We import toys and sell them to retail chains, which reopen our prices every year. For the next season we need a radio-controlled toy quadcopter with a guard ring round each propeller. It is for teenagers and adults learning to fly indoors. They will bump walls, land hard and press on the craft by hand. In the air they must be able to tell nose from tail, and see when the battery is running low.

The maker moulds plastics and assembles small electronics. Its moulds may have no more than two side slides. Its line staff work with hand presses and screwdrivers, and cannot shim or set parts one by one.

The craft must use our stock lithium pack, 3.7 V and 500 mAh, 45 × 25 × 8 mm, whose two leads end in a keyed plug of 2.5 mm pitch. The pack must come out without tools. It must also work with our 2.4 GHz handset. We sell spares, so a customer must be able to change a whole damaged arm with a small screwdriver and no soldering.

| Item | Target or limit |
|---|---|
| Yearly volume | 50,000 |
| Factory cost, without handset and charger | 12 US dollars at most |
| Space in the retail box | 370 × 370 × 80 mm |
| Flying mass, without payload | 150 g at most |
| Payload, tied under the centre | 10 g |
| Flight on one charge | 7 minutes |
| Radio range | 30 m |
| Flat wall | no blade may touch it |
| Hand pressing on the top, craft on the floor | 30 N |
| Drop onto a hard floor | 1.5 m |

# The design

**What the brief asks of the structure**

The volumes of our own pieces and the weights of the bought ones come to 141 g, and leads, solder and the parts on the board add about 4 g. I plan for 145 g empty and 155 g with payload. Each rotor then lifts 0.155 × 9.81 / 4 = 0.38 N. The hand is the larger load: 30 N over four feet is 7.5 N each. The drop brings 0.145 × 9.81 × 1.5 = 2.1 J.

**1. Large, slow propellers**

The pack holds 3.7 × 0.5 = 1.85 Wh, so seven minutes allows 15.9 W. Ideal hover power falls as propeller diameter rises. A 65 mm propeller, about what a small brushed motor turns directly, needs 135 / 65 = 2.1 times the power of a 135 mm one. I estimate 4.25 A in hover at 135 mm, which is 15.7 W without payload. The small propellers would need about 33 W and fly for under four minutes.

Four 135 mm propellers fit the box. With the axes 161 mm apart along the sides, the craft is 333 mm wide over the mock lamps on its sides, 329 mm long and 71 mm high.

**2. Brushed motors with one gear stage**

I estimate 4.2 mN·m and 5,330 rpm per propeller in hover. An 8.5 × 20 mm coreless motor gives about 0.75 mN·m lastingly, so it can't drive the propeller directly. A brushless motor could, but it needs a three-phase driver each, which works against the 12-dollar aim. One 6:1 stage gives 4.5 mN·m lasting and 7 mN·m peak at the rotor.

- With payload, hover takes 4.2 × 155 / 145 = 4.5 mN·m, which is all of the lasting figure. The craft must get lighter to leave a margin, and the motors' heat over a whole loaded flight has to be measured.
- Full speed is 5,800 rpm. Thrust rises by (5,800 / 5,330)² = 1.18, and torque to 5.0 mN·m. Full throttle is therefore for bursts only.
- The motor then turns at 34,800 rpm, against 45,000 rpm free.

The teeth are module 0.3, 11 on 66. Peak tooth force is 7 / 9.9 = 0.71 N. The centres stand at 11.58 mm, 0.03 mm wider than standard, and the teeth still have backlash when the centres are 0.1 mm too close.

**3. A rotor that needs no setting**

The 1.96 mm steel shaft runs in two bronze bushes whose centres are 14.8 mm apart. The gear sits at the bottom, so thrust pulls its boss up against the lower bush. At rest a spacer under the propeller lies on the upper bush. The shaft bottoms in the gear and against a shoulder in the propeller, so part sizes alone set the 0.3 mm end float.

**4. One shell for all four guards**

Separate rings would need spokes to each pod, four more pieces and more screws. One ABS shell makes the rings, the webs between them and the dome, and takes four screws. Its rings are 148 mm inside, which leaves 6.4 mm round the blade tips. The tips run between about 53.5 and 56 mm above the floor, within a ring wall from 52.5 to 57.5 mm. The price is stiffness: the rings hang from the centre alone. Two crosses of ribs under each web resist twist.

The nose has three lobes, and the front propellers are red and the rear ones black, so the pilot can read the heading.

**5. Carbon booms**

Under the hand, a foot pushes up 7.5 N, at worst at its outer edge, 96.5 mm beyond the clamp. A 3 mm square carbon tube with a 2 mm bore has I = 6.0 mm⁴, so the stress is 7.5 × 96.5 × 1.5 / 6.0 = 181 MPa, which pultruded carbon carries, as it stands about 1,000 MPa in bending. An ABS arm of similar stiffness would be a 9 mm box with 1 mm walls. It would weigh 2.5 g against 0.68 g and block three times the width of downwash.

The boom is glued 10 mm into the pod. At the hub it lies in a 24 mm open channel under a clamp, so a whole arm can be drawn out from under the board.

**6. Pod and foot in one piece**

The pod holds motor, bushes, lamp and boom. Its gear guard runs on down into a loop foot, which saves a piece per arm. A 0.9 mm gap separates guard and gear. All four pods are alike; only the propeller's hand and colour and the motor's winding differ.

**7. Hub, board and pack**

The hub is a cross of beams with an eight-sided rim. Hollow posts carry the shell and hide its screws from above. One post stands 29.5 mm from the centre and the others 33 mm, so the shell fits one way round. The same post passes only the rounder corner of the board.

The 40 mm board carries the controller, radio, gyro and motor switches. It stands on silicone grommets, which keep motor vibration from the gyro. Its wire aerial is a quarter wave long.

The pack slides into a cage from the tail, over a foam pad, and a sprung wall catches it. A finger frees it.

**8. Leads inside the booms**

Two motor leads and two lamp leads, each 0.6 mm across, run through each boom's bore to a four-way plug. The booms shield them where they cross the ring openings. A downward lamp in each pod blinks when the pack is low. The pack's plug meets a socket that hangs on its own leads, held by a cleat on the cage.

**Making, at 50,000 craft a year**

- Shell: ABS, straight-pull mould, lacquered. Its 0.9 mm wall needs five gates. Side walls have 3° of draft.
- Hub in glass-filled nylon, cage, clamps and caps in ABS: straight-pull moulds, so every screw hole and pocket lies along the pull.
- Pod: glass-filled nylon, with one slide for the boom socket and one for the window between guard and foot. This uses the whole slide allowance.
- Pinion in nylon, gear and spacer in acetal, propellers in coloured polypropylene: moulded.
- Shaft: 420 stainless wire, turned, knurled, cross-drilled, hardened and ground.
- Board: four-layer FR4, reflow soldered; the through-hole headers, aerial and power leads are soldered in afterwards.
- Bought: motors, booms, bushes, lamps, pack, plugs, aerial, grommets, foam and screws. One 1.7 × 6 mm thread size serves the 22 frame screws; four 1.2 × 5 mm screws hold the propellers.

**Assembly and service**

1. Press pinions on motors, and gears home on shafts.
2. Press the bushes into the pod and glue in the boom. Fit motor and lamp, feed the leads through and solder them, and screw on the cap.
3. Slide shaft and gear up from below; add spacer, propeller and cross screw.
4. Lay the arms in the hub and clamp them.
5. Fit the board on its grommets and plug in the arms.
6. Screw on the cage with its latch toward the tail, and press the socket leads into the cleat.
7. Fit the shell from above, then the pack.

To change an arm, unplug the pack, take out four shell screws and two clamp screws, then pull the arm's plug. A motor alone needs soldering. Take the shell off before undoing a propeller screw, because the ring blocks a long driver.

**Check against the brief**

The estimated 145 g is too close to the 150 g limit to settle without weighing, and the craft is too heavy for its pack. With payload it hovers on 15.7 × (155 / 145)^1.5 = 17.4 W, against the 15.9 W that seven minutes allow. That power carries 155 × (15.9 / 17.4)^(2/3) = 146 g, so at least 9 g must come out, and more for a reserve in the pack and for thrust to steer with. The shell weighs 43 g and is the first place to look. How thin its wall can be moulded while the rings still keep a wall off the blades has to be worked out and tried; the model doesn't have a lighter shell.

| Target | Verdict |
|---|---|
| 50,000 a year | Moulded parts and bought drives suit it; mould cavities and line hours to be worked out |
| 12 dollars | Not costed, which must be done before release; served by brushed motors, the single shell, four like pods and simple moulds |
| Box 370 × 370 × 80 mm | Met: 333 × 329 × 71 mm |
| Mass 150 g | To be weighed; estimate 145 g |
| Payload 10 g | To be flown, tied through the cage's vents; estimated full thrust is only 1.18 × 145 / 155 = 1.1 times the loaded weight, which leaves little to climb and steer with, so mass must come out as above |
| 7 minutes | Missed: 17.4 W with payload gives 1.85 / 17.4 × 60 = 6.4 minutes to an empty pack; without payload it is 7.1 minutes, with no reserve |
| Range 30 m, with the stock handset | To be tested, once the buyer has told us the handset's radio protocol |
| Flat wall | 6.4 mm tip clearance at rest; rings soft, but by the sum below a steady lean keeps the wall 6 mm off the blades; bumps at speed to be tested |
| Hand, 30 N | Booms hold by the sum above; shell, hub, glue joints and pods to be tested |
| Drop, 1.5 m | Nylon hub and pods carry about twice the estimated stress; stress in the booms and the knock on the pack to be worked out; all to be tested |
| Two slides at most | Met: two in the pod, one or two for the propeller's cross hole, none elsewhere |
| Stock pack, out without tools | Met in size and latch: 45.5 × 25.5 mm bay, keyed socket of 2.5 mm pitch, finger latch; the buyer has to confirm the plug's make and polarity, and that the pack gives 8 A |
| Arm change | Met: six screws and two plugs, no soldering |
| Nose and low battery visible | Provided by shape, colour and lamps; to be tried in flight |

Weak spots that stay open:

- In the drop the arms bend until the cage meets the floor. I estimate about 50 MPa in hub and pod, which is at the limit of ABS. Both are therefore moulded in glass-filled nylon, which carries about twice as much. On their 21.6 cm³ it costs 21.6 × (1.36 − 1.05) = 7 g.
- A ring's outer edge is soft, an estimated 12 mm per newton downward. At 1.5 / 12 = 0.13 N its crest is already down level with the blade tips. A flat wall still meets the ring's outer edge first, 84 − 67.5 = 16.5 mm outside the tips. If the craft leans on it at 30° and a whole newton presses that edge from 4 to 16 mm below the tips, 16.5 × cos 30° − 16 × sin 30° = 6 mm is left. Full thrust presses with only 1.18 × 0.145 × 9.81 × sin² 30° = 0.42 N, but a bump at speed can press harder and has to be tested. If a blade touches, the rings must be made stiffer.
- The rings are wall bumpers. Fingers can reach the blades from above and below, and the gear is open underneath. Box and leaflet must tell the user to keep fingers, hair and eyes away from turning rotors, and to pull the pack's plug before touching them. That doesn't remove the hazard: the gear needs a cover, which isn't in the model yet, and the buyer must be asked whether the blades may stay within reach.
- Five sizes of our own pieces set the end float, and the lengths of the bought bushes add to them. If the five all sat at their worst limits, ±0.45 mm would use up the 0.3 mm, so each rotor's float is felt by hand and a tight one is set aside. Damp can lengthen the pod's nylon between the bushes by about 0.3%, or 0.04 mm, which comes off the float too. Sorting doesn't cure this: a shorter spacer must raise the drawn float above 0.45 + 0.04 = 0.49 mm plus the bushes' tolerance.
- Nothing stops the cage being screwed on backwards; the work sheet must show the latch.

design.py (build123d, millimetres) builds the pieces and their assembly, and ends with product, the parts list, where each made piece names the folder of its shop programs. Its other words: bodies: what moves as one, the first standing still; joins: how the copies of a body hold; joints: a tree, each at 0 in the pose drawn; couples: gears, screws, belts and cables; cables: drawn only; order: each copy with the way it comes from, and how far; show: about six seconds of the product at work; yearly: how many are made in a year; spec: the ratings, loads, sizes and flows of such a product; drives: what moves each axis; tools: tool points with their payload; balances: it walks, flies, swims or balances; tolerances: datums, sizes and fits that matter, by piece. Part 1 of 2:

FILE: design.py
"""Toy quadcopter: a four-ring guard shell over a hub with four carbon booms and four geared rotor pods."""

import functools
import math

from build123d import *


# Layout. The booms lie along X and Y. Shell, cage and battery are built with the nose along +X and turned by NOSE;
# the pieces of a pod are built about their rotor axis with +X outboard. Heights count from the floor.
ARM = 114  # centre to rotor axis
NOSE = 45
SIDE = ARM * math.cos(math.radians(NOSE))  # ring centres ahead of and beside the centre
ROTORS = {  # arm angle, blade angle, sense seen from above (1 is anticlockwise)
    "front right": (0, -51, 1),
    "front left": (90, 96, -1),
    "rear left": (180, 28.5, 1),
    "rear right": (270, -58, -1),
}
WALL, RIB, DRAFT, LEAD_IN = 1, 1.2, 0.6, 0.3
PRESS, CRUSH = 0.04, 0.1  # interference across a knurled seat before it is knurled; across crush ribs
PLAY, GAP = 0.1, 0.2  # round a pilot; between moulded faces that are not to meet

# Thread-forming screws: 1.7 x 6 throughout (washer heads on the board), and 1.2 x 5 across each propeller hub
SCREW_D, SCREW_LONG, PILOT_D, CLEAR_D, BOSS_D, WELL_D = 1.7, 6, 1.35, 1.9, 3.6, 3.7
PIN_D, PIN_LONG, PIN_PILOT_D, PIN_CLEAR_D = 1.2, 5, 0.95, 1.25
PILOT_DEEP, WASHER_HEAD_D, WASHER_THICK = 5.8, 5.5, 0.4

# Shell
SHELL_WALL, SHELL_DRAFT = 0.9, 3
CREST, LIP, SKIRT = 57.5, 52.5, 47  # a ring's crest, and its inner and outer lower edges
RING_IN, RING_OUT, CREST_R, SLOPE = 74, 84, 2, 32  # a ring's back falls outward by SLOPE
NOTCH_R, VALLEY_R, SHOULDER_R = 14, 5, 1.2  # blends: between two rings in plan, along a web, and from back to skirt
TRIM_R = 75.2  # dome, lamp blocks and pads end this far from a rotor axis
DOME_TOP, DOME_R, DOME_D, DOME_EDGE_R = 71, 70, 87, 15  # a crown that rolls off at its edge
FAIRING_FROM, FAIRING_TO, FAIRING_Z, FAIRING_ROOT, FAIRING_TIP = 32, 64, 48.5, 9.6, 4.6  # cones from the dome into the webs
NOSE_LOBES = [(129.5, 0, 56.5, 21.5), (134.5, 14, 54, 8.8), (134.5, -14, 54, 8.8)]  # x, y, top, ball radius
FLAT_AT, BLOCK_LONG, BLOCK_TOP, BARREL_R, BARREL_OUT = 79.5, 27, 59.5, 11, 6.5  # mock lamp on each front ring
PAD_ANGLE, PAD_OUT, PAD_TOP, PAD_EDGE_R = 49, 85.3, 59, 1.2  # pad on each rear ring
GROOVES, GROOVE_STEP, GROOVE_IN, GROOVE_OUT, GROOVE_DEEP, GROOVE_FLANK = 5, 9.3, 3, 7.5, 0.8, 15
PIP_AT, PIP_D, PIP_HIGH = 122.9, 2.8, 1.6  # the pip in the tail notch
WEB_RIB_Z, WEB_RIB_REACH, WEB_RIB_RAMP = 50, 34, 12  # two crosses of ribs under each web, either side of its waist, stop it twisting
SHELL_POST_AT, NOSE_POST_AT, SHELL_SEAT = 33, 29.5, 55  # the nose post stands further in, and so keys shell and board
SHELL_POSTS = [(NOSE_POST_AT, 0), (0, SHELL_POST_AT), (-SHELL_POST_AT, 0), (0, -SHELL_POST_AT)]

# Booms: pultruded carbon tube, 3 x 3 with a round bore, glued into the pod and clamped in an open channel of the hub
BOOM, BOOM_BORE, BOOM_FROM, BOOM_LONG, BOOM_Z = 3, 2, 11, 75, 29.5
SOCKET, SOCKET_DEEP, BOOM_RIB_D, WIRE_HOLE_D = 5.2, 10, 0.5, 2.2  # the boom's bore
CLAMP_X, CLAMP_LONG, CLAMP_THICK, CLAMP_SCREW_AT, CLAMP_TONGUE = 29, 8, 2, 3.7, 0.7
CLAMP_Z, CLAMP_GAP = BOOM_Z + BOOM / 2 + CLAMP_TONGUE, 0.3  # the gap stays open, so that the screws squeeze the boom

# Hub
HUB_BOTTOM, HUB_FLOOR, HUB_TOP, BRACE_TOP = 25, BOOM_Z - SOCKET / 2, 33.5, CLAMP_Z - CLAMP_GAP
BEAM_TO, BEAM_WIDE = 35, 5.8
RIM_AT, RIM_TOP, RIM_WALL, RIM_CORNER_R = 41.5, 27.6, 1.4, 8
POST_FOOT_D, PILOT_HIGH = 6.4, 0.8
CAGE_SCREWS = [(1.5, 17.5), (1.5, -17.5)]
CAGE_SEAT, CAGE_TOP = HUB_BOTTOM - PILOT_HIGH, HUB_BOTTOM - GAP

# Control board
BOARD, BOARD_THICK, BOARD_CORNER_R, BOARD_HOLE_AT, BOARD_HOLE_D = 40, 1, 3, 16, 4.3
BOARD_KEY_R = 5.5  # only the board's rounder corner passes the nose post
BOARD_SEAT, GROMMET_D, GROMMET_BORE, GROMMET_FLANGE, GROMMET_SQUEEZE = 35.9, 6, 3.4, 1.2, 0.2  # the headers' tails hang clear of the hub
BOARD_Z = BOARD_SEAT + GROMMET_FLANGE - GROMMET_SQUEEZE
BOARD_TOP = BOARD_Z + BOARD_THICK
SPIGOT_TOP = BOARD_TOP + GROMMET_FLANGE - GROMMET_SQUEEZE  # a board screw seats here, which sets the squeeze
HEADER_AT, HEADER_PITCH, HEADER_HOLE_D, HEADER_PIN, HEADER_TAIL = 17, 2, 0.75, 0.5, 3.4  # JST PH, four ways
HEADER_LONG, HEADER_WIDE, HEADER_HIGH, HEADER_SHIFT, HEADER_FLOOR, PLUG_HIGH = 9.9, 4.5, 6, 0.55, 1.5, 6.5
POWER_PADS, POWER_HOLE_D = [(7.3, -17.5), (11, -17.5)], 1.15  # plus, minus
AERIAL_AT, AERIAL_HOLE_D, AERIAL_LONG = (-9, 16.5), 0.7, 29  # a quarter wave at 2.4 GHz

# Battery, cage and power plug
CELL_LONG, CELL_WIDE, CELL_HIGH, CELL_ROOM = 45, 25, 8, 0.5  # the pack: a 42 mm pouch and its protection board
FOAM_LONG, FOAM_WIDE, FOAM_THICK, FOAM_SQUEEZE = 16, 14, 2, 0.6  # holds the pack up against the hub, and gives as it swells
CAGE_DRAFT, CAGE_FLOOR, EAR_THICK = 2, HUB_BOTTOM - CELL_HIGH - FOAM_THICK + FOAM_SQUEEZE, 1.2
CAGE_END, CAGE_SIDE, VENT, VENT_AT = (CELL_LONG + CELL_ROOM) / 2, (CELL_WIDE + CELL_ROOM) / 2, (10, 8), (14.5, 5.2)
LATCH_ROOT, LATCH_THICK, LATCH_SLIT, BARB, BARB_LAND, BARB_LONG = -2, 1.5, 1.2, 2.4, 1, 4.5  # the left wall's rear half is the latch
CLEAT_AT, CLEAT_WIDE, CLEAT_LONG, CLEAT_THROAT = (-6.5, -17.5), 5, 10, 1.1  # a slot beside the cage's right ear holds the socket's leads
JACK_AT, JACK_LONG, JACK_WIDE, JACK_HIGH, JACK_PITCH = (-12, -19, 13), 12, 6.4, 4, 2.5  # it hangs free on its leads
POWER_PLUG_LONG, POWER_PLUG_IN, GRIP_STEP = 15, 7, 2.5

# Gear stage, 6 : 1
MODULE, PINION_TEETH, GEAR_TEETH, SHIFT, BACKLASH, PRESSURE = 0.3, 11, 66, 0.3, 0.06, 20
RATIO = GEAR_TEETH / PINION_TEETH
MOTOR_X = -MODULE * (PINION_TEETH + GEAR_TEETH) / 2 - 0.03  # eased, so that the mesh runs with its centres 0.1 off either way
GEAR_Z, GEAR_FACE, GEAR_RIM_IN, GEAR_WEB, GEAR_HUB_D = 18.1, 2, 8.4, 1, 4.2
GEAR_HOLES, GEAR_HOLE_AT, GEAR_HOLE_D = 6, 5.5, 3
PINION_Z, PINION_FACE, PINION_PRESS, PINION_CHAMFER = 17.8, 2.8, 0.05, 0.4  # nylon on the motor's plain shaft

# Motor: coreless 8520, shaft down
MOTOR_D, MOTOR_LONG, MOTOR_SHAFT_D, MOTOR_NOSE_D, TAG_AT, TAG_HIGH = 8.5, 20, 1, 3, 1.9, 1.6

# Pod with its foot, and cap
GUARD_R, GUARD_WALL, GUARD_BOTTOM, DECK, DECK_THICK, SEAM = 12.5, 1.5, 19, 22, 1.2, 34
BOX_X, BOX_WIDE, BARREL_D, GUARD_ROOT = BOOM_FROM + BOOM_LONG - ARM, 9.4, 11.2, (-15.5, 5.2)
TOWER_D, TOWER_TOP, TOWER_BORE, WEBS_APART, LEDGE_D, CRUSH_RIB_D = 6.2, 37, 3.2, 4.4, 5, 1.4
POD_SCREW_X, CAP_SEAT, RIDGE_HIGH, KEEL = -20.8, 39, 0.6, 2.2
LAMP_X, LAMP_D = -24.8, 3
CAP_LOW, CAP_KNEE, CAP_TOP, CAP_WALL = 38, (-18.4, 43.5), 46, 1
FOOT_OUT = 3  # the loop stands this far beyond the guard
LEG_KNEE, LEG_HEEL, LEG_CROTCH, LEG_HAUNCH = (7.5, 6.5), 2.5, (-7, 15), -22  # the leg's edges, seen from the side

# Rotor shaft and its bearings
BUSH_BORE, BUSH_D, BUSH_LONG, BUSH_PRESS, BUSH_PROUD, END_FLOAT = 2, 4, 2, 0.06, 0.3, 0.3
LOWER_BUSH_Z, UPPER_BUSH_Z = DECK - DECK_THICK - BUSH_PROUD, TOWER_TOP + BUSH_PROUD - BUSH_LONG
SHAFT_D, SHAFT_Z, SHAFT_LONG, SHAFT_CHAMFER, KNURL_LONG = BUSH_BORE - 0.04, 14.5, 40, 0.3, 5.2
SHAFT_TOP, SHAFT_FLAT, SHAFT_FLAT_LONG = SHAFT_Z + SHAFT_LONG, 0.3, 3  # the flat lines the propeller up with the cross hole
SPACER_D = 4

# Propeller: each blade is a strip of one cylinder whose crest runs CAMBER_AT ahead of the blade's axis
PROP_TOP, PROP_HUB_Z, PROP_HUB_D, PROP_HUB_FLATS, PIN_Z = 56, 46, 5.8, 5, 49
PROP_EYE_D, PROP_FACE_D, PROP_FACE_DEEP = 1.2, 16, 0.3  # the eye over the shaft, and the flat round it
CAMBER_R, CAMBER_AT, BLADE_EDGE, TRAIL_BEVEL = 19.5, 2.8, 0.7, 0.02  # the bevel under the trailing edge is a share of the chord
BLADE = [  # radius, leading edge, trailing edge, thickness
    (4.5, 6.8, -5.8, 1.8),
    (12.5, 6.7, -11.8, 1.5),
    (38, 6.1, -8.7, 1.3),
    (64.5, 5.4, -5.5, 1.1),
    (66, 4.7, -5.3, 1.1),
    (67, 2.8, -4.8, 1),
    (67.5, 0, -3.8, 0.9),
]
BLADE_MIDDLE = (0, 6.2, -6.2, 2)

# Leads
THIN_WIRE_D, POWER_WIRE_D, LEAD_SLACK = 0.6, 1.4, 4  # the slack lets an arm plug lift out of its header

UP = (Align.CENTER, Align.CENTER, Align.MIN)
DOWN = (Align.CENTER, Align.CENTER, Align.MAX)


def tan(angle):
    return math.tan(math.radians(angle))


def polar(radius, angle):
    return radius * math.cos(math.radians(angle)), radius * math.sin(math.radians(angle))


def turned(point, angle):
    """A point or direction turned about Z."""
    return tuple(round(v, 3) for v in Vector(*point).rotate(Axis.Z, angle))


def peg(d, z0, z1, at=(0, 0), angle=DRAFT):
    """A round boss or hole, d across at z0, that narrows toward z1 by the draft angle."""
    plane, high = Plane((*at, z0), z_dir=(0, 0, math.copysign(1, z1 - z0))), abs(z1 - z0)
    return Solid.make_cone(d / 2, d / 2 - high * tan(angle), high, plane) if angle else Solid.make_cylinder(d / 2, high, plane)


def prism(outline, z0, z1, angle=DRAFT):
    """The outline raised or sunk from z0 to z1, narrowing toward z1 by the draft angle."""
    way = Vector(0, 0, math.copysign(1, z1 - z0))
    solids = [Solid.extrude(Pos(0, 0, z0) * face, way * abs(z1 - z0)) for face in outline.faces()]
    if angle:
        solids = [s.draft([f for f in s.faces() if abs(f.normal_at().Z) < 0.5], Plane((0, 0, z0), z_dir=way), angle) for s in solids]
    return Compound(solids)


def slab(points, wide, y=0):
    """A side profile (x, z), drawn out across Y."""
    face = Face(Wire.make_polygon([(x, y - wide / 2, z) for x, z in points]))
    return Solid.extrude(face, (0, wide, 0))


def teardrop(radius, x, corner):
    """A circle at x on the X axis, with tangents back to the corner and its mirror image."""
    dx, dy = corner[0] - x, corner[1]
    touch = Vector(polar(radius, math.degrees(math.atan2(dy, dx) - math.acos(radius / math.hypot(dx, dy))))) + Vector(x, 0)
    with BuildSketch() as drop:
        with BuildLine():
            ThreePointArc((touch.X, -touch.Y), (x + radius, 0), touch)
            Polyline(touch, corner, (corner[0], -corner[1]), (touch.X, -touch.Y))
        make_face()
    return drop.sketch


def rib_plan(lines, thick):
    """Ribs with round ends, each from one point to another, seen from above."""
    with BuildSketch() as plan:
        for start, end in lines:
            SlotCenterPoint((Vector(start) + Vector(end)) / 2, end, thick)
    return plan.sketch


# ---------------------------------------------------------------- shell


def ring_back(inset):
    """One guard ring about the origin: inner wall, crest and sloping back. Inset, it also holds the room under the lip."""
    low, lean = SKIRT - 8, tan(SHELL_DRAFT)
    centre = Vector(RING_IN + CREST_R + (CREST - CREST_R - LIP) * lean, CREST - CREST_R)
    wall, top, back = (centre + Vector(polar(CREST_R - inset, a)) for a in (180 - SHELL_DRAFT, 90, 90 - SLOPE))
    toe = (back.X + (back.Y - low) / tan(SLOPE), low)
    foot = [(wall.X - (wall.Y - LIP) * lean, LIP), (0, LIP), (0, low)] if inset else [(wall.X - (wall.Y - low) * lean, low)]
    with BuildPart() as ring:
        with BuildSketch(Plane.XZ):
            with BuildLine():
                Polyline(wall, *foot, toe, back)
                ThreePointArc(back, top, wall)
            make_face()
        revolve(axis=Axis.Z)
    return ring.part


def shell_outline(inset):
    """The four rings seen from above, with rounded notches between them and a flat on each front ring."""
    with BuildSketch() as outline:
        with GridLocations(2 * SIDE, 2 * SIDE, 2, 2):
            Circle(RING_OUT - inset)
        Rectangle(2 * SIDE, 2 * SIDE)
        fillet([v for v in outline.vertices() if min(abs(v.X), abs(v.Y)) < 0.01], NOTCH_R + inset)
        with GridLocations(0, 2 * (SIDE + FLAT_AT - inset + 5), 1, 2), Locations((SIDE, 0)):
            Rectangle(RING_OUT, 10, mode=Mode.SUBTRACT)
    return outline.sketch


def dome(inset):
    """The whole dome, before the ring openings scallop it."""
    crown = Vector(0, DOME_TOP - DOME_R)
    knee = math.degrees(math.acos((DOME_D / 2 - DOME_EDGE_R) / (DOME_R - DOME_EDGE_R)))
    edge = crown + Vector(polar(DOME_R - DOME_EDGE_R, knee))
    top = [crown + Vector(polar(DOME_R - inset, a)) for a in (90, 45 + knee / 2, knee)]
    roll = [edge + Vector(polar(DOME_EDGE_R - inset, a)) for a in (knee / 2, SHELL_DRAFT)]
    with BuildPart() as part:
        with BuildSketch(Plane.XZ.rotated((0, 0, NOSE))):
            with BuildLine():
                ThreePointArc(*top)
                ThreePointArc(top[-1], *roll)
                Polyline(roll[-1], (DOME_D / 2 - inset + 0.2, SKIRT - 2), (0, SKIRT - 2), top[0])
            make_face()
        revolve(axis=Axis.Z)
    return part.part


def dome_and_blocks(inset):
    """The dome and the two lamp blocks, scalloped by the ring openings."""
    low, face = SKIRT - 2, SIDE + FLAT_AT + 0.4 - inset
    with BuildSketch() as blocks:
        with GridLocations(0, 2 * face - 8, 1, 2), Locations((SIDE, 0)):
            Rectangle(BLOCK_LONG - 2 * inset, 8)
    with BuildPart() as part:
        add(dome(inset))
        add(prism(blocks.sketch, low, BLOCK_TOP - inset, SHELL_DRAFT))
        with GridLocations(2 * SIDE, 2 * SIDE, 2, 2):
            add(peg(2 * (TRIM_R + inset + (DOME_TOP - CREST) * tan(SHELL_DRAFT)), DOME_TOP, low - 1, angle=SHELL_DRAFT), mode=Mode.SUBTRACT)
    return part.part


def nose_lobes(inset):
    """The three round lobes in the front notch."""
    with BuildPart() as lobes:
        for x, y, top, radius in NOSE_LOBES:
            with Locations((x, y, top - radius)):
                Sphere(radius - inset, rotation=(0, 90, 0))
        split(bisect_by=Plane.XY.offset(SKIRT - 1.5))
    return lobes.part


def lamp_barrel(inset):
    """The barrel on a front ring's flat, along +Y from the ring's axis."""
    with BuildPart() as part:
        with Locations((0, TRIM_R + CREST_R, SKIRT - 0.5)):
            Cylinder(BARREL_R - inset, 2 * BARREL_OUT, rotation=(-90, 0, 0), align=UP)
        split(bisect_by=Plane((0, FLAT_AT + BARREL_OUT - inset, SKIRT), z_dir=(0, -1, -tan(SHELL_DRAFT))))
        if not inset:
            fillet(part.faces().sort_by(Axis.Y)[-1].edges(), SHELL_WALL)
    return part.part


def tail_pad(inset):
    """The grooved pad on a rear ring, centred on +X from the ring's axis."""
    low, top, lean = SKIRT - 2.5, PAD_TOP - inset, tan(SHELL_DRAFT)
    inner, outer, half = TRIM_R + inset, PAD_OUT - inset, PAD_ANGLE / 2 - math.degrees(inset / RING_OUT)
    narrow, wide = GROOVE_IN / 2 + inset, GROOVE_OUT / 2 + inset
    with BuildSketch() as grooves:
        with PolarLocations(0, GROOVES, -GROOVE_STEP * (GROOVES - 1) / 2, GROOVE_STEP * GROOVES):
            Polygon((RING_IN, -narrow), (PAD_OUT + 1, -wide), (PAD_OUT + 1, wide), (RING_IN, narrow), align=None)
    with BuildPart() as pad:
        with BuildSketch(Plane.YZ) as profile:
            Polygon((inner - (CREST - low) * lean, low), (outer, low), (outer - (top - low) * lean, top), (inner + (top - CREST) * lean, top), align=None)
            fillet(profile.vertices().group_by(Axis.Y)[-1], PAD_EDGE_R - inset)
        revolve(axis=Axis.Z)
        for hand in (1, -1):
            split(bisect_by=Plane((0, 0, SKIRT), z_dir=(*polar(1, hand * (half - 90)), -lean)))
        add(prism(grooves.sketch, top - GROOVE_DEEP, top + 0.2, -GROOVE_FLANK), mode=Mode.SUBTRACT)
    return pad.part


@functools.cache
def shell_body(inset=0):
    """The shell's outside as a solid or, inset by its wall, the room under it."""
    with BuildPart() as body:
        with PolarLocations(ARM, 4, NOSE):
            add(ring_back(inset))
        valleys = [e for e in body.edges() if e.length > RING_OUT and min(abs(e.center().X), abs(e.center().Y)) < 0.01 and e.center().Z > LIP]
        fillet(valleys, VALLEY_R + inset)
        add(prism(shell_outline(inset - 3 * tan(SHELL_DRAFT)), SKIRT - 3, DOME_TOP, SHELL_DRAFT), mode=Mode.INTERSECT)
        if not inset:
            underside = body.faces().sort_by(Axis.Z)[0].outer_wire().edges()
            skirt = [f for f in body.faces() if f.center().Z > SKIRT - 2 and any(e in underside for e in f.edges())]
            fillet([e for f in skirt for e in f.edges() if min(v.Z for v in e.vertices()) > SKIRT], SHOULDER_R)
        add(dome_and_blocks(inset))
        with Locations((0, 0, FAIRING_Z)), PolarLocations(FAIRING_FROM, 4):
            Cone(FAIRING_ROOT - inset, FAIRING_TIP - inset, FAIRING_TO - FAIRING_FROM, rotation=(0, 90, 0), align=UP)
        add(nose_lobes(inset))
        for hand in (1, -1):
            with Locations(Location((SIDE, hand * SIDE, 0), (0, 0, 90 - 90 * hand))):
                add(lamp_barrel(inset))
            with Locations(Location((-SIDE, hand * SIDE, 0), (0, 0, 90 * hand))):
                add(tail_pad(inset))
        if not inset:
            add(peg(PIP_D, SKIRT - 1, SKIRT + PIP_HIGH, (-PIP_AT, 0), SHELL_DRAFT))
        split(bisect_by=Plane.XY.offset(SKIRT - bool(inset)))
    return body.part


def web_ribs():
    """Under each web, two zigzags from lip to lip that cross each other."""
    half = lambda x: SIDE - math.sqrt((RING_IN + SHELL_WALL - PLAY) ** 2 - (x - SIDE) ** 2)
    lines = [((SIDE, hand * half(SIDE)), (x, -hand * half(x))) for hand in (1, -1) for x in (SIDE - WEB_RIB_REACH, SIDE + WEB_RIB_REACH)]
    edge = [(WEB_RIB_REACH - WEB_RIB_RAMP, WEB_RIB_Z), (WEB_RIB_REACH + WALL, LIP + LEAD_IN), (WEB_RIB_REACH + WALL, CREST)]  # it runs out at the lips
    side = [(SIDE + x, z) for x, z in edge] + [(SIDE - x, z) for x, z in edge[::-1]]
    with BuildPart() as ribs:
        add(prism(rib_plan(lines, SHELL_WALL), WEB_RIB_Z, CREST, -DRAFT))
        add(slab(side, RING_IN), mode=Mode.INTERSECT)
    return [at * ribs.part for at in PolarLocations(0, 4)]


@functools.cache
def shell_room():
    """The room under the shell, less its ribs and the four screw bosses that hang from the dome."""
    with BuildPart() as boss:  # cored right up to the dome, which then doesn't sink
        add(peg(BOSS_D, SHELL_SEAT, DOME_TOP, angle=-DRAFT))
        add(peg(PILOT_D, SHELL_SEAT, DOME_TOP), mode=Mode.SUBTRACT)
    with BuildPart() as room:
        add(shell_body(SHELL_WALL))
        add(web_ribs(), mode=Mode.SUBTRACT)
        with Locations(*SHELL_POSTS):
            add(boss.part, mode=Mode.SUBTRACT)
    return room.part


def make_shell():
    with BuildPart() as shell:
        add(shell_body())
        add(shell_room(), mode=Mode.SUBTRACT)
    return shell.part


# ---------------------------------------------------------------- hub, board and battery


def post_hollows():
    """The well up each shell post, for its screw and the driver."""
    return [peg(WELL_D, SHELL_SEAT - EAR_THICK, HUB_BOTTOM, turned(at, NOSE)[:2], -DRAFT) for at in SHELL_POSTS]


def cage_pilots():
    """The holes up the two bosses that take the cage's screws."""
    return [peg(PILOT_D, CAGE_SEAT, CAGE_SEAT + PILOT_DEEP, turned(at, NOSE)[:2]) for at in CAGE_SCREWS]


def clamp_bosses():
    """Where the clamps' screws stand, anticlockwise round the hub."""
    return [turned((CLAMP_X, side * CLAMP_SCREW_AT), angle)[:2] for angle in range(0, 360, 90) for side in (-1, 1)]


def clamp_pilots():
    return [peg(PILOT_D, BRACE_TOP, HUB_BOTTOM + WALL, at) for at in clamp_bosses()]


def make_hub():
    to_rim, step = RIM_AT - RIM_WALL / 2, CLAMP_X - CLAMP_LONG / 2 - GAP
    posts, bosses = [turned(at, NOSE)[:2] for at in SHELL_POSTS], clamp_bosses()
    with BuildSketch() as cross:
        for angle in (0, 90):
            Rectangle(2 * BEAM_TO, BEAM_WIDE, rotation=angle)
    with BuildSketch() as ways:  # narrower than the boom, which stops against them
        Rectangle(WIRE_HOLE_D, WIRE_HOLE_D)
        with PolarLocations(BEAM_WIDE / 2, 4):
            Rectangle(BOOM_FROM, WIRE_HOLE_D, align=(Align.MIN, Align.CENTER))
    with BuildSketch() as channels:
        with PolarLocations(BOOM_FROM, 4):
            Rectangle(BEAM_TO, BOOM + PLAY, align=(Align.MIN, Align.CENTER))
    with BuildSketch() as steps:
        with PolarLocations(step, 4):
            Rectangle(BEAM_TO, 2 * BEAM_WIDE, align=(Align.MIN, Align.CENTER))
    with BuildSketch() as shoulders:
        with PolarLocations(BOARD_HOLE_AT * math.sqrt(2), 4, NOSE):
            for angle in (0, 90):
                Rectangle(GROMMET_D, RIB + PLAY, rotation=angle)
    # a spoke to each shell post, and a brace from there to the clamp bosses on either side
    spokes = [(polar(BEAM_WIDE / 2, NOSE + 90 * k), post) for k, post in enumerate(posts)]
    braces = rib_plan(spokes + [(post, bosses[(2 * k + n) % 8]) for k, post in enumerate(posts) for n in (1, 2)], RIB)
    with BuildPart() as hub:
        # four beams, each with an open channel for a boom and a way for its leads
        add(prism(cross.sketch, HUB_FLOOR, HUB_TOP))
        add(prism(steps.sketch, BRACE_TOP, HUB_TOP, -DRAFT), mode=Mode.SUBTRACT)
        add(prism(braces, RIM_TOP, BRACE_TOP))
        add(prism(braces, RIM_TOP, HUB_BOTTOM, 0))
        # ribs under the beams and beyond the posts, out to the rim
        with BuildSketch(Plane.XY.offset(HUB_BOTTOM)):
            with PolarLocations(0, 4), Locations((0, (BEAM_WIDE - RIB) / 2)):
                Rectangle(2 * to_rim, RIB)
            add(rib_plan([(post, polar(to_rim, NOSE + 90 * k)) for k, post in enumerate(posts)], RIB))
        extrude(amount=RIM_TOP - HUB_BOTTOM)
        # the eight-sided rim, which passes under the booms
        with BuildSketch(Plane.XY.offset(HUB_BOTTOM)) as rim:
            RegularPolygon(RIM_AT, 8, major_radius=False, rotation=22.5)
            fillet(rim.vertices(), RIM_CORNER_R)
            offset(amount=-RIM_WALL, mode=Mode.SUBTRACT)
        extrude(amount=RIM_TOP - HUB_BOTTOM)
        # bosses for the clamps' screws
        with Locations(*bosses):
            add(peg(BOSS_D, RIM_TOP, HUB_BOTTOM))
            add(peg(BOSS_D, RIM_TOP, BRACE_TOP))
        add(clamp_pilots(), mode=Mode.SUBTRACT)
        add(prism(ways.sketch, BOOM_Z - BOOM / 2, HUB_TOP, -DRAFT), mode=Mode.SUBTRACT)
        add(prism(channels.sketch, BOOM_Z - BOOM / 2, HUB_TOP, -DRAFT), mode=Mode.SUBTRACT)
        with PolarLocations(0, 4):  # lead-ins
            for top, start, end in ((HUB_TOP, BOOM_FROM, step + GAP), (BRACE_TOP, step, BEAM_TO)):
                lead_in = [(side * (BOOM / 2 + out), top - down) for side, out, down in ((1, LEAD_IN, 0), (-1, LEAD_IN, 0), (-1, 0, 2 * LEAD_IN), (1, 0, 2 * LEAD_IN))]
                add(Pos((start + end) / 2, 0) * Rot(0, 0, 90) * slab(lead_in, end - start), mode=Mode.SUBTRACT)
        # shell posts, each with a cup that centres a boss of the shell
        with Locations(*posts):
            add(peg(POST_FOOT_D, RIM_TOP, HUB_BOTTOM))
            add(peg(POST_FOOT_D, RIM_TOP, SHELL_SEAT + PILOT_HIGH))
            add(peg(BOSS_D + 2 * PLAY, SHELL_SEAT, SHELL_SEAT + PILOT_HIGH, angle=-10), mode=Mode.SUBTRACT)
            add(peg(CLEAR_D, SHELL_SEAT, SHELL_SEAT - EAR_THICK, angle=0), mode=Mode.SUBTRACT)
        add(post_hollows(), mode=Mode.SUBTRACT)
        # board posts: a grommet slides down each spigot onto four shoulders
        add(prism(shoulders.sketch, RIM_TOP, BOARD_SEAT))
        with GridLocations(2 * BOARD_HOLE_AT, 2 * BOARD_HOLE_AT, 2, 2):
            add(peg(GROMMET_BORE, SPIGOT_TOP - LEAD_IN, RIM_TOP, angle=-DRAFT))
            add(peg(GROMMET_BORE, SPIGOT_TOP - LEAD_IN, SPIGOT_TOP, angle=25))
            add(peg(PILOT_D, SPIGOT_TOP, RIM_TOP + WALL), mode=Mode.SUBTRACT)
        # bosses that centre the cage and take its screws
        with Locations(*(turned(at, NOSE) for at in CAGE_SCREWS)):
            add(peg(BOSS_D, RIM_TOP, CAGE_SEAT))
            add(peg(BOSS_D, RIM_TOP, BRACE_TOP))
        add(cage_pilots(), mode=Mode.SUBTRACT)
    return hub.part


def make_boom_clamp():
    """A bridge over a boom's channel, with a tongue that enters the channel and bears on the boom."""
    with BuildSketch() as plan:
        RectangleRounded(CLAMP_LONG, 2 * CLAMP_SCREW_AT + BOSS_D + 2 * LEAD_IN, BOSS_D / 2)
    with BuildPart() as clamp:
        add(prism(plan.sketch, CLAMP_Z, CLAMP_Z + CLAMP_THICK))
        with BuildSketch(Plane.XY.offset(CLAMP_Z)):
            Rectangle(CLAMP_LONG, BOOM)
        extrude(amount=-CLAMP_TONGUE, taper=5)
        with GridLocations(0, 2 * CLAMP_SCREW_AT, 1, 2):
            add(peg(CLEAR_D, CLAMP_Z, CLAMP_Z + CLAMP_THICK, angle=0), mode=Mode.SUBTRACT)
    return clamp.part


def bay_plan():
    """The battery bay at its floor, open to the rear past the latch's barb: a square catch, and a ramp for the way in."""
    tip, tail = CAGE_SIDE - BARB, -CAGE_END - BARB_LONG
    barb = [(-CAGE_END, CAGE_SIDE), (-CAGE_END, tip), (-CAGE_END - BARB_LAND, tip), (tail, CAGE_SIDE)]
    with BuildSketch() as plan:
        Polygon((CAGE_END, -CAGE_SIDE), (CAGE_END, CAGE_SIDE), *barb, (tail - 3, CAGE_SIDE), (tail - 3, -CAGE_SIDE), align=None)
    return plan.sketch


def cage_room():
    """The battery bay, and the cups for the hub's bosses."""
    return [prism(bay_plan(), CAGE_FLOOR, CAGE_TOP, -CAGE_DRAFT), *(peg(BOSS_D + 2 * PLAY, CAGE_SEAT, CAGE_TOP, at, -15) for at in CAGE_SCREWS)]


def make_battery_cage():
    bottom, tail, ear = CAGE_FLOOR - WALL, -CAGE_END - BARB_LONG - LEAD_IN, BOSS_D + 2 * WALL + 0.4
    with BuildSketch() as plan:
        Polygon((CAGE_END + WALL, -CAGE_SIDE - WALL), (CAGE_END + WALL, CAGE_SIDE + LATCH_THICK), (tail, CAGE_SIDE + LATCH_THICK), (tail, -CAGE_SIDE - WALL), align=None)
    with BuildPart() as cage:
        add(prism(plan.sketch, bottom, CAGE_TOP, -CAGE_DRAFT))
        with BuildSketch(Plane.XY.offset(CAGE_TOP)):  # two ears, and the cleat
            add(rib_plan([CAGE_SCREWS], ear))
            with Locations(CLEAT_AT):
                RectangleRounded(CLEAT_WIDE, CLEAT_LONG, WALL)
                SlotCenterToCenter(POWER_WIRE_D + PLAY, POWER_WIRE_D, rotation=90, mode=Mode.SUBTRACT)
                Rectangle(CLEAT_THROAT, CLEAT_LONG, align=(Align.CENTER, Align.MAX), mode=Mode.SUBTRACT)
        extrude(amount=CAGE_SEAT - EAR_THICK - CAGE_TOP)
        with Locations(*CAGE_SCREWS):
            add(peg(CLEAR_D, CAGE_SEAT, CAGE_SEAT - EAR_THICK, angle=0), mode=Mode.SUBTRACT)
        add(cage_room(), mode=Mode.SUBTRACT)
        with BuildSketch(Plane.XY.offset(bottom)):  # the floor ends short of the pack, for a finger; a slit frees the latch; vents
            add(bay_plan())
            with Locations((LATCH_SLIT - CAGE_END, 0)):
                Rectangle(2 * CELL_LONG, 2 * CELL_WIDE, align=(Align.MIN, Align.CENTER), mode=Mode.SUBTRACT)
            add(rib_plan([[(x, CAGE_SIDE - LATCH_SLIT / 2) for x in (LATCH_SLIT / 2 - CAGE_END, LATCH_ROOT)]], LATCH_SLIT))
            with GridLocations(2 * VENT_AT[0], 2 * VENT_AT[1], 2, 2):
                RectangleRounded(*VENT, 1.5)
        extrude(amount=WALL, mode=Mode.SUBTRACT)
    return cage.part


def header_pins():
    """The four pins of the header on the +X edge of the board: motor minus, motor plus, lamp plus, lamp minus."""
    return [(HEADER_AT, HEADER_PITCH * (k - 1.5)) for k in range(4)]


def make_control_board():
    with BuildPart() as board:
        with BuildSketch() as outline:
            Rectangle(BOARD, BOARD)
            fillet(outline.vertices().filter_by(lambda v: v.X > 0 and v.Y > 0), BOARD_KEY_R)
            fillet(outline.vertices().filter_by(lambda v: v.X < 0 or v.Y < 0).filter_by(lambda v: abs(abs(v.X) - abs(v.Y)) < 0.01), BOARD_CORNER_R)
            with GridLocations(2 * BOARD_HOLE_AT, 2 * BOARD_HOLE_AT, 2, 2):
                Circle(BOARD_HOLE_D / 2, mode=Mode.SUBTRACT)
            with PolarLocations(0, 4), Locations(*header_pins()):
                Circle(HEADER_HOLE_D / 2, mode=Mode.SUBTRACT)
            with Locations(*POWER_PADS):
                Circle(POWER_HOLE_D / 2, mode=Mode.SUBTRACT)
            with Locations(AERIAL_AT):
                Circle(AERIAL_HOLE_D / 2, mode=Mode.SUBTRACT)
        extrude(amount=BOARD_THICK)
    return board.part


# ---------------------------------------------------------------- pod


def guard_plan(inset, out=0):
    """The gear guard and the box behind it, seen from above. The foot below has the same outline, drawn out by out."""
    with BuildSketch() as plan:
        add(teardrop(GUARD_R, 0, GUARD_ROOT))
        Polygon((BOX_X, -BOX_WIDE / 2), (GUARD_ROOT[0], -GUARD_ROOT[1]), GUARD_ROOT, (BOX_X, BOX_WIDE / 2), align=None)
        if out:
            SlotCenterPoint((out / 2, 0), (out, 0), 2 * GUARD_R, mode=Mode.ADD)
        if inset:
            offset(amount=-inset, kind=Kind.INTERSECTION)
    return plan.sketch


def housing_plan(inset):
    """The box and the motor barrel, seen from above."""
    return teardrop(BARREL_D / 2 - inset, MOTOR_X, (BOX_X + inset, BOX_WIDE / 2 - inset))


def pod_socket():
    """The outside of the boom socket, with a ridge above and a keel that runs down to the deck."""
    mouth = BOX_X - SOCKET_DEEP
    with BuildPart() as socket:
        with BuildSketch(Plane.YZ.offset(mouth)), Locations((0, BOOM_Z)):
            Rectangle(SOCKET, SOCKET)
            Rectangle(RIB, SOCKET / 2 + RIDGE_HIGH, align=(Align.CENTER, Align.MIN))
        draft(extrude(amount=SOCKET_DEEP + WALL / 2).faces().filter_by(Axis.X, reverse=True), Plane.YZ.offset(mouth), -DRAFT)
        add(slab([(BOX_X + WALL / 2, BOOM_Z), (mouth, BOOM_Z), (mouth, HUB_FLOOR - RIDGE_HIGH), (BOX_X + WALL / 2, DECK)], KEEL))
    return socket.part


def boom_hole():
    """The boom's square seat in a pod, with a lead-in, and the wire hole behind it. Two ribs a side centre the boom and keep room for the glue."""
    plane = Plane((BOX_X - SOCKET_DEEP, 0, BOOM_Z), x_dir=(0, 1, 0), z_dir=(1, 0, 0))
    with BuildSketch() as square:
        Rectangle(BOOM + PRESS, BOOM + PRESS)
    with BuildPart() as hole:
        add(plane.location * prism(square.sketch, SOCKET_DEEP, 0, -DRAFT))
        with BuildSketch(plane):
            with PolarLocations((BOOM - PRESS + BOOM_RIB_D) / 2, 4), GridLocations(0, BOOM - 2 * BOOM_RIB_D, 1, 2):
                Circle(BOOM_RIB_D / 2)
        extrude(amount=SOCKET_DEEP, mode=Mode.SUBTRACT)
        with BuildSketch(plane):
            Rectangle(BOOM + 2 * LEAD_IN, BOOM + 2 * LEAD_IN)
        extrude(amount=2 * LEAD_IN + PLAY, taper=30)
        with BuildSketch(plane):
            Circle(WIRE_HOLE_D / 2)
        extrude(amount=SOCKET_DEEP + WALL + 0.4)
    return hole.part


def lower_bush_seat():
    return peg(BUSH_D - BUSH_PRESS, GUARD_BOTTOM, LOWER_BUSH_Z + BUSH_LONG, angle=0)


def foot_top():
    """The foot's free upper edge, seen from the side: from the guard down the leg and round the loop."""
    return [(0, GUARD_BOTTOM), LEG_KNEE, (2 * GUARD_R, LEG_KNEE[1] - 2)]


def guard_room(out=0):
    """The inside of the gear guard or, drawn out, of the foot. It opens downward, so the gear goes in from below."""
    return prism(guard_plan(GUARD_WALL, out), DECK, 0 if out else GUARD_BOTTOM, -DRAFT)


def foot():
    """Two legs that carry the guard's wall on down, and the loop that joins them at the floor."""
    with BuildPart() as legs:
        add(prism(guard_plan(0, FOOT_OUT), DECK, 0))
        add(guard_room(FOOT_OUT), mode=Mode.SUBTRACT)
        add(slab([(LEG_HAUNCH, GUARD_BOTTOM), *foot_top(), (2 * GUARD_R, 0), (LEG_HEEL, 0), LEG_CROTCH], 3 * GUARD_R), mode=Mode.INTERSECT)
    return legs.part


def make_pod():
    with BuildSketch() as deck:  # the floor of box and barrel, the tower's foot and the spokes
        with Locations((MOTOR_X + 1, 0)):
            Rectangle(2 * GUARD_R, 2 * GUARD_R, align=(Align.MAX, Align.CENTER))
        with Locations((MOTOR_X, 0)):
            Circle(BARREL_D / 2)
        Circle(TOWER_D / 2)
        Rectangle(-MOTOR_X, WEBS_APART + RIB, align=(Align.MAX, Align.CENTER))
        for angle in (0, 90):
            Rectangle(2 * GUARD_R, WALL, rotation=angle)
        add(guard_plan(WALL / 2), mode=Mode.INTERSECT)
    with BuildSketch() as pocket:
        add(housing_plan(WALL))
        with Locations((MOTOR_X, 0)):
            Circle(BARREL_D / 2, mode=Mode.SUBTRACT)
        with Locations((MOTOR_X - BARREL_D / 2 + 0.9, 0)):
            Rectangle(BARREL_D, BARREL_D, align=(Align.MIN, Align.CENTER), mode=Mode.SUBTRACT)
    with BuildSketch() as webs:  # two box the tower to the barrel, and one stays the screw boss
        with Locations((0, WEBS_APART / 2), (0, -WEBS_APART / 2)):
            Rectangle(-MOTOR_X - MOTOR_D / 4, RIB, align=(Align.MAX, Align.CENTER))
        with Locations(((POD_SCREW_X + MOTOR_X - BARREL_D / 2) / 2, 0)):
            Rectangle(TOWER_D, RIB)
    with BuildPart() as pod:
        add(prism(guard_plan(0), DECK, GUARD_BOTTOM))
        add(guard_room(), mode=Mode.SUBTRACT)
        add(foot())
        add(prism(deck.sketch, DECK, DECK - DECK_THICK, 0))
        add(prism(housing_plan(0), DECK, SEAM))
        add(prism(pocket.sketch, DECK, SEAM, -DRAFT), mode=Mode.SUBTRACT)
        add(prism(webs.sketch, DECK, SEAM))
        add(peg(TOWER_D, DECK, TOWER_TOP))
        add(peg(BOSS_D + 0.3, DECK, CAP_SEAT, (POD_SCREW_X, 0)))
        add(pod_socket())
        # motor seat: three straight crush ribs with a lead-in grip the can, on a ledge that lets the pinion pass
        add(peg(MOTOR_D + 2 * PLAY, DECK, SEAM, (MOTOR_X, 0), -DRAFT), mode=Mode.SUBTRACT)
        with Locations((MOTOR_X, 0)), PolarLocations((MOTOR_D - CRUSH + CRUSH_RIB_D) / 2, 3):
            add(peg(CRUSH_RIB_D, DECK, SEAM - 1.5, angle=0))
            add(peg(CRUSH_RIB_D, SEAM - 1.5, SEAM - 0.3, angle=15))
        add(peg(LEDGE_D, DECK, GUARD_BOTTOM, (MOTOR_X, 0), 0), mode=Mode.SUBTRACT)
        # tower bore and bush seats
        add(peg(TOWER_BORE, TOWER_TOP, DECK), mode=Mode.SUBTRACT)
        add(peg(BUSH_D - BUSH_PRESS, TOWER_TOP, UPPER_BUSH_Z, angle=0), mode=Mode.SUBTRACT)
        add(lower_bush_seat(), mode=Mode.SUBTRACT)
        add(peg(PILOT_D, CAP_SEAT, CAP_SEAT - PILOT_DEEP, (POD_SCREW_X, 0)), mode=Mode.SUBTRACT)
        add(peg(LAMP_D + PLAY, DECK, GUARD_BOTTOM, (LAMP_X, 0), 0), mode=Mode.SUBTRACT)
        add(boom_hole(), mode=Mode.SUBTRACT)
    return pod.part


def cap_body(inset):
    """The motor cap's outside or, inset, the room under it: a ramp over the box, a step, and a flat roof over the motor."""
    (knee_x, knee_z), low = CAP_KNEE, SEAM + GAP
    rise = (knee_z - CAP_LOW) / (knee_x - BOX_X)
    ramp = lambda x: (x, CAP_LOW + (x - BOX_X) * rise - inset * math.hypot(1, rise))
    with BuildPart() as body:
        add(prism(housing_plan(inset), DECK, CAP_TOP + 1))
        side = [(BOX_X - 1, low), (0, low), (0, CAP_TOP - inset), (knee_x + inset + 0.3, CAP_TOP - inset), ramp(knee_x + inset), ramp(BOX_X - 1)]
        add(slab(side, 2 * BARREL_D), mode=Mode.INTERSECT)
    return body.part


def cap_inside():
    """The cup under the cap's screw, and the rib that keeps the motor down."""
    with BuildSketch() as rib:
        with Locations((MOTOR_X, 0)):
            Rectangle(MOTOR_D / 2, CAP_WALL + 0.2)
    with BuildPart() as inside:
        add(peg(WELL_D + 2 * CAP_WALL, CAP_SEAT, CAP_TOP, (POD_SCREW_X, 0), -DRAFT))
        add(prism(rib.sketch, CAP_TOP, DECK + MOTOR_LONG + GAP + PLAY))
        add(cap_body(CAP_WALL / 2), mode=Mode.INTERSECT)
    return inside.part


def make_motor_cap():
    with BuildPart() as cap:
        add(cap_body(0))
        add(cap_body(CAP_WALL), mode=Mode.SUBTRACT)
        add(cap_inside())
        add(peg(WELL_D, CAP_SEAT + WALL, CAP_TOP, (POD_SCREW_X, 0), -DRAFT), mode=Mode.SUBTRACT)
        add(peg(CLEAR_D, CAP_SEAT, CAP_TOP, (POD_SCREW_X, 0), 0), mode=Mode.SUBTRACT)
    return cap.part


# ---------------------------------------------------------------- drive and rotor


def gear_outline(teeth, shift):
    """Involute teeth, the first centred on +X."""
    pitch = MODULE * teeth / 2
    base, tip, root = pitch * math.cos(math.radians(PRESSURE)), pitch + MODULE * (0.95 + shift), pitch - MODULE * (1.25 - shift)
    involute = lambda r: math.degrees(math.tan(a := math.acos(min(base / r, 1))) - a)
    thick = MODULE * (math.pi / 2 + 2 * shift * tan(PRESSURE)) - BACKLASH / 2
    half = lambda r: math.degrees(thick / 2 / pitch) + involute(pitch) - involute(r)
    flank, step = [root, (max(root, base) + tip) / 2, tip], 360 / teeth
    with BuildSketch() as outline:
        with BuildLine():
            for k in range(teeth):
                rising, falling = ([polar(r, k * step + side * half(r)) for r in flank] for side in (-1, 1))
                ThreePointArc(*rising)
                Line(rising[-1], falling[-1])
                ThreePointArc(*falling)
                Line(falling[0], polar(root, (k + 1) * step - half(root)))
        make_face()
    return outline.sketch


def make_main_gear():
    top = LOWER_BUSH_Z - END_FLOAT
    with BuildPart() as gear:
        add(prism(gear_outline(GEAR_TEETH, -SHIFT), GEAR_Z, GEAR_Z + GEAR_FACE, 0))
        add(peg(2 * GEAR_RIM_IN, GEAR_Z, GEAR_Z + GEAR_FACE - GEAR_WEB, angle=5), mode=Mode.SUBTRACT)
        with PolarLocations(GEAR_HOLE_AT, GEAR_HOLES):
            add(peg(GEAR_HOLE_D, GEAR_Z, top, angle=0), mode=Mode.SUBTRACT)
        add(peg(GEAR_HUB_D, GEAR_Z + GEAR_FACE, SHAFT_Z - WALL))
        add(peg(BUSH_D - 0.6, GEAR_Z + GEAR_FACE, top, angle=0))  # thrust face
        add(peg(SHAFT_D - PRESS, top, SHAFT_Z, angle=0), mode=Mode.SUBTRACT)  # blind: the shaft is pressed home on its floor
        add(peg(SHAFT_D + LEAD_IN, top, top - 0.4, angle=30), mode=Mode.SUBTRACT)
    return gear.part


def make_pinion():
    with BuildPart() as pinion:
        add(prism(gear_outline(PINION_TEETH, SHIFT), 0, PINION_FACE, 0))
        tip_d = MODULE * (PINION_TEETH + 2 + 2 * SHIFT)
        add(peg(tip_d - 2 * PINION_CHAMFER, 0, PINION_FACE, angle=-45), mode=Mode.INTERSECT)  # leads the teeth into mesh
        add(peg(MOTOR_SHAFT_D - PINION_PRESS, 0, PINION_FACE, angle=0), mode=Mode.SUBTRACT)
        add(peg(MOTOR_SHAFT_D + LEAD_IN, PINION_FACE, PINION_FACE - 0.4, angle=30), mode=Mode.SUBTRACT)
    return pinion.part


def make_rotor_shaft():
    """The gear's end has a straight knurl over KNURL_LONG, drawn smooth"""
    with BuildPart() as shaft:
        Cylinder(SHAFT_D / 2, SHAFT_LONG, align=UP)
        chamfer(shaft.edges().filter_by(GeomType.CIRCLE), SHAFT_CHAMFER)
        with Locations((0, 0, PIN_Z - SHAFT_Z)):
            Cylinder(PIN_CLEAR_D / 2, 2 * SHAFT_D, rotation=(90, 0, 0), mode=Mode.SUBTRACT)
        with Locations((0, SHAFT_D / 2 - SHAFT_FLAT, SHAFT_LONG)):
            Box(SHAFT_D, SHAFT_D, SHAFT_FLAT_LONG, align=(Align.CENTER, Align.MIN, Align.MAX), mode=Mode.SUBTRACT)
    return shaft.part


def make_spacer():
    long = PROP_HUB_Z - UPPER_BUSH_Z - BUSH_LONG
    with BuildPart() as spacer:
        add(peg(SPACER_D, 0, long / 2, angle=-DRAFT))
        add(peg(SPACER_D, long, long / 2, angle=-DRAFT))
        add(peg(BUSH_BORE + PLAY, 0, long, angle=0), mode=Mode.SUBTRACT)
    return spacer.part


def blade_rows(hand):
    """For each section from tip to tip, its upper and its lower arc as three points toward +Y. Hand 1 turns anticlockwise."""
    rows = []
    for side, stations in ((-1, BLADE[::-1]), (0, [BLADE_MIDDLE]), (1, BLADE)):
        for radius, lead, trail, thick in stations:
            ahead = side * hand or 1
            height = lambda y: PROP_TOP - CAMBER_R + math.sqrt(CAMBER_R**2 - (y - CAMBER_AT * abs(side)) ** 2)
            middle, bevel = (lead + trail) / 2, TRAIL_BEVEL * (lead - trail) * abs(side)
            upper, lower = [(trail, 0), (middle, 0), (lead, 0)], [(trail + bevel, BLADE_EDGE), (middle, thick), (lead, BLADE_EDGE)]
            rows.append([[Vector(side * radius, ahead * y, height(y) - drop) for y, drop in arc[::ahead]] for arc in (upper, lower)])
    return rows


def propeller(hand):
    with BuildSketch() as hub:
        Circle(PROP_HUB_D / 2)
        Rectangle(PROP_HUB_D, PROP_HUB_FLATS, mode=Mode.INTERSECT)
    radius, eye = BUSH_BORE / 2, PROP_EYE_D / 2
    with BuildPart() as bore:  # it ends in a flat and a shoulder, which turn and stop the shaft with its cross hole at the screw
        with BuildSketch(Plane.XZ):
            mouth = [(0, PROP_HUB_Z), (radius + LEAD_IN, PROP_HUB_Z), (radius, PROP_HUB_Z + 2 * LEAD_IN)]
            Polygon(*mouth, (radius, SHAFT_TOP), (eye, SHAFT_TOP), (eye, PROP_TOP), (0, PROP_TOP), align=None)
        revolve(axis=Axis.Z)
        with Locations((0, radius - SHAFT_FLAT, SHAFT_TOP)):
            Box(BUSH_BORE, BUSH_BORE, SHAFT_FLAT_LONG - 2 * LEAD_IN, align=(Align.CENTER, Align.MIN, Align.MAX), mode=Mode.SUBTRACT)
    with BuildPart() as prop:
        for upper, lower in blade_rows(hand):
            add(Face(Wire([Edge.make_three_point_arc(*upper), Edge.make_line(upper[2], lower[2]), Edge.make_three_point_arc(*lower[::-1]), Edge.make_line(lower[0], upper[0])])))
        loft(ruled=True)
        add(prism(hub.sketch, PROP_HUB_Z, PROP_TOP - 1, -DRAFT))
        add(peg(PROP_FACE_D, PROP_TOP - PROP_FACE_DEEP, PROP_TOP + 1, angle=-30), mode=Mode.SUBTRACT)
        add(bore.part, mode=Mode.SUBTRACT)
        with Locations((0, 0, PIN_Z)):
            Cylinder(PIN_PILOT_D / 2, PROP_HUB_D, rotation=(90, 0, 0), mode=Mode.SUBTRACT)
    return prop.part


def make_propeller_ccw():
    return propeller(1)


def make_propeller_cw():
    return propeller(-1)


# ---------------------------------------------------------------- bought parts


def tapping_screw(d, long):
    with BuildPart() as screw:
        with BuildSketch(Plane.XZ):
            Polygon((0, -long), (0.09 * d, -long), (d / 2, 0.8 * d - long), (d / 2, 0), (0.95 * d, 0), (0.95 * d, 0.48 * d), (0.65 * d, 0.83 * d), (0, 0.83 * d), align=None)
        revolve(axis=Axis.Z)
        with BuildSketch(Plane.XY.offset(0.83 * d)):  # cross recess
            for angle in (0, 90):
                Rectangle(d, d / 4, rotation=angle)
        extrude(amount=-d / 2, mode=Mode.SUBTRACT)
    return screw.part


def make_board_screw():
    with BuildPart() as screw:
        add(tapping_screw(SCREW_D, SCREW_LONG))
        Cylinder(WASHER_HEAD_D / 2, WASHER_THICK, align=UP)
    return screw.part


def make_bush():
    with BuildPart() as bush:
        Cylinder(BUSH_D / 2, BUSH_LONG, align=UP)
        chamfer(bush.edges().filter_by(GeomType.CIRCLE), LEAD_IN)
        Cylinder(BUSH_BORE / 2, BUSH_LONG, align=UP, mode=Mode.SUBTRACT)
    return bush.part


def make_boom():
    with BuildPart() as boom:
        with BuildSketch(Plane.YZ):
            Rectangle(BOOM, BOOM)
            Circle(BOOM_BORE / 2, mode=Mode.SUBTRACT)
        extrude(amount=BOOM_LONG)
    return boom.part


def make_motor():
    """The can, its front face on z = 0, with the bearing nose below and two solder tags on top."""
    with BuildPart() as motor:
        Cylinder(MOTOR_D / 2, MOTOR_LONG, align=UP)
        chamfer(motor.edges().filter_by(GeomType.CIRCLE), LEAD_IN)
        Cylinder(MOTOR_NOSE_D / 2, 0.5, align=DOWN)
        with Locations((0, 0, MOTOR_LONG)), GridLocations(0, 2 * TAG_AT, 1, 2):
            Box(1, 0.8, TAG_HIGH, align=UP)
        add(peg(MOTOR_SHAFT_D + 0.04, -1, MOTOR_LONG - 2, angle=0), mode=Mode.SUBTRACT)
        add(peg(MOTOR_D - 1.2, 2, MOTOR_LONG - 4, angle=0), mode=Mode.SUBTRACT)
    return motor.part

def make_motor_rotor():
    """The shaft with its coil cup, about the same origin as the can."""
    with BuildPart() as rotor:
        add(peg(MOTOR_SHAFT_D, PINION_Z - DECK, MOTOR_LONG - 2.1, angle=0))
        add(peg(MOTOR_D - 1.6, 2.1, MOTOR_LONG - 4.1, angle=0))
        add(peg(MOTOR_D - 2.6, 2.1, MOTOR_LONG - 5.1, angle=0), mode=Mode.SUBTRACT)
        add(peg(MOTOR_SHAFT_D, 0, MOTOR_LONG - 5, angle=0))
    return rotor.part


def make_lamp():
    with BuildPart() as lamp:
        Cylinder(1.9, 1, align=UP)
        Cylinder(LAMP_D / 2, 3.66, align=UP)
        with Locations((0, 0, 3.66)):
            Sphere(LAMP_D / 2)
        with GridLocations(2.5, 0, 2, 1):
            Box(0.5, 0.5, 4, align=DOWN)
    return lamp.part


def make_grommet():
    """At its free height, the floor of its groove on z = 0."""
    with BuildPart() as grommet:
        add(peg(GROMMET_D, 0, -GROMMET_FLANGE, angle=0))
        add(peg(BOARD_HOLE_D, 0, BOARD_THICK, angle=0))
        add(peg(GROMMET_D, BOARD_THICK, BOARD_THICK + GROMMET_FLANGE, angle=0))
        add(peg(GROMMET_BORE, -GROMMET_FLANGE, BOARD_THICK + GROMMET_FLANGE, angle=0), mode=Mode.SUBTRACT)
    return grommet.part


def make_foam_pad():
    with BuildPart() as pad:
        Box(FOAM_LONG, FOAM_WIDE, FOAM_THICK, align=UP)
    return pad.part


def plug_plan(grow):
    """An arm plug with its key, seen from above."""
    with BuildSketch() as plan:
        with Locations((-HEADER_SHIFT, 0)):
            Rectangle(HEADER_WIDE - 1.1 + 2 * grow, HEADER_LONG - 1.1 + 2 * grow)
        Rectangle(HEADER_WIDE / 2 - HEADER_SHIFT + grow, 2 * HEADER_PITCH + 2 * grow, align=(Align.MIN, Align.CENTER))
    return plan.sketch


def make_arm_socket():
    """A JST PH header on z = 0, its pins along Y."""
    with BuildPart() as socket:
        with Locations((-HEADER_SHIFT, 0)):
            Box(HEADER_WIDE, HEADER_LONG, HEADER_HIGH, align=UP)
        add(prism(plug_plan(0), HEADER_FLOOR, HEADER_HIGH, 0), mode=Mode.SUBTRACT)
        with Locations((0, 0, -HEADER_TAIL)), GridLocations(0, HEADER_PITCH, 1, 4):
            Box(HEADER_PIN, HEADER_PIN, HEADER_TAIL + HEADER_HIGH - 1, align=UP)
    return socket.part


def make_arm_plug():
    with BuildPart() as plug:
        add(prism(plug_plan(0.02), 0, PLUG_HIGH, 0))
        with GridLocations(0, HEADER_PITCH, 1, 4):
            Box(HEADER_PIN, HEADER_PIN, 4, align=UP, mode=Mode.SUBTRACT)
    return plug.part


def make_aerial():
    with BuildPart() as aerial:
        Cylinder(0.5, AERIAL_LONG, align=UP)
        Cylinder(AERIAL_HOLE_D / 2 - 0.05, BOARD_THICK + 1, align=DOWN)
    return aerial.part


def make_battery():
    with BuildPart() as battery:
        Box(CELL_LONG, CELL_WIDE, CELL_HIGH, align=UP)
        fillet(battery.edges().filter_by(Axis.X) + battery.edges().filter_by(Axis.Y).group_by(Axis.X)[-1], 2)
    return battery.part


def power_plug_section(grow=0):
    """The power plug seen along X; two cut corners key it."""
    with BuildSketch(Plane.YZ) as section:
        Rectangle(JACK_WIDE - 1.4 + grow, JACK_HIGH - 1.4 + grow)
        chamfer(section.vertices().group_by(Axis.X)[-1], 0.7)
    return section.sketch


def make_power_socket():
    """About its centre, its mouth toward -X."""
    with BuildPart() as socket:
        Box(JACK_LONG, JACK_WIDE, JACK_HIGH)
        extrude(Pos(-JACK_LONG / 2, 0, 0) * power_plug_section(), amount=POWER_PLUG_IN, dir=(1, 0, 0), mode=Mode.SUBTRACT)
    return socket.part


def make_power_plug():
    """Its nose on x = 0; three ridges on its tail give a grip."""
    with BuildPart() as plug:
        extrude(power_plug_section(PRESS), amount=POWER_PLUG_LONG, dir=(-1, 0, 0))
        with Locations((GRIP_STEP + WALL / 2 - POWER_PLUG_LONG, 0)), GridLocations(GRIP_STEP, 0, 3, 1):
            Box(WALL, JACK_WIDE, JACK_HIGH)
    return plug.part


# ---------------------------------------------------------------- leads


def lead(d, colour, angle, *way):
    """A wire through (point, direction) pairs that are given in a frame turned by angle."""
    return {"d": d, "finish": f"{colour} plastic", "through": [["frame", turned(point, angle), turned(toward, angle)] for point, toward in way]}


def arm_leads(angle, sense):
    """Two motor leads and two lamp leads: out of the plug, round the board's edge, in over the boom, and back through it into the pod."""
    up, down, out, back, gap, over = (0, 0, 1), (0, 0, -1), (1, 0, 0), (-1, 0, 0), 0.36, HUB_TOP + LEAD_IN
    plug_top, edge, box = BOARD_TOP + HEADER_FLOOR + PLUG_HIGH, BOARD / 2 + 1.8, ARM + BOX_X + WALL
    arch, colours = plug_top + LEAD_SLACK, ("blue", "red") if sense > 0 else ("black", "white")
    leads = []
    for (x, y), (side, level), colour in zip(header_pins(), ((-1, 1), (1, 1), (-1, -1), (1, -1)), (*colours, "yellow", "black")):
        bore, drop = (side * gap, BOOM_Z + level * gap), edge + level * gap
        bend = (over - BOOM_Z) / 2 - level * gap
        way = [((x, y, plug_top), up), ((x, y, arch), up), (((x + drop) / 2, y, arch + (drop - x) / 2), out), ((drop, y, arch), down), ((drop, bore[0], BOARD_Z), down)]
        way += [((BOARD / 2 - GAP, bore[0], HUB_TOP - WALL - level * gap), back), ((BOOM_FROM, bore[0], over - level * gap), back)]  # under the header's pins
        way += [((BOOM_FROM - bend, bore[0], bore[1] + bend), down), ((BOOM_FROM, *bore), out), ((box, *bore), out)]
        if level > 0:
            way += [((ARM + POD_SCREW_X, side * 2.8, SEAM), (1, 0, 1)), ((ARM + CAP_KNEE[0] + 1.8, side * 2.8, CAP_SEAT + 2), (0.5, 0, 1))]
            way += [((ARM + MOTOR_X - 0.5, side * TAG_AT, DECK + MOTOR_LONG + 1), out)]
        else:
            way += [((ARM + LAMP_X, side * 1.25, DECK + 5), (0, side * 0.4, -1))]
        leads.append(lead(THIN_WIRE_D, colour, angle, *way))
    return leads
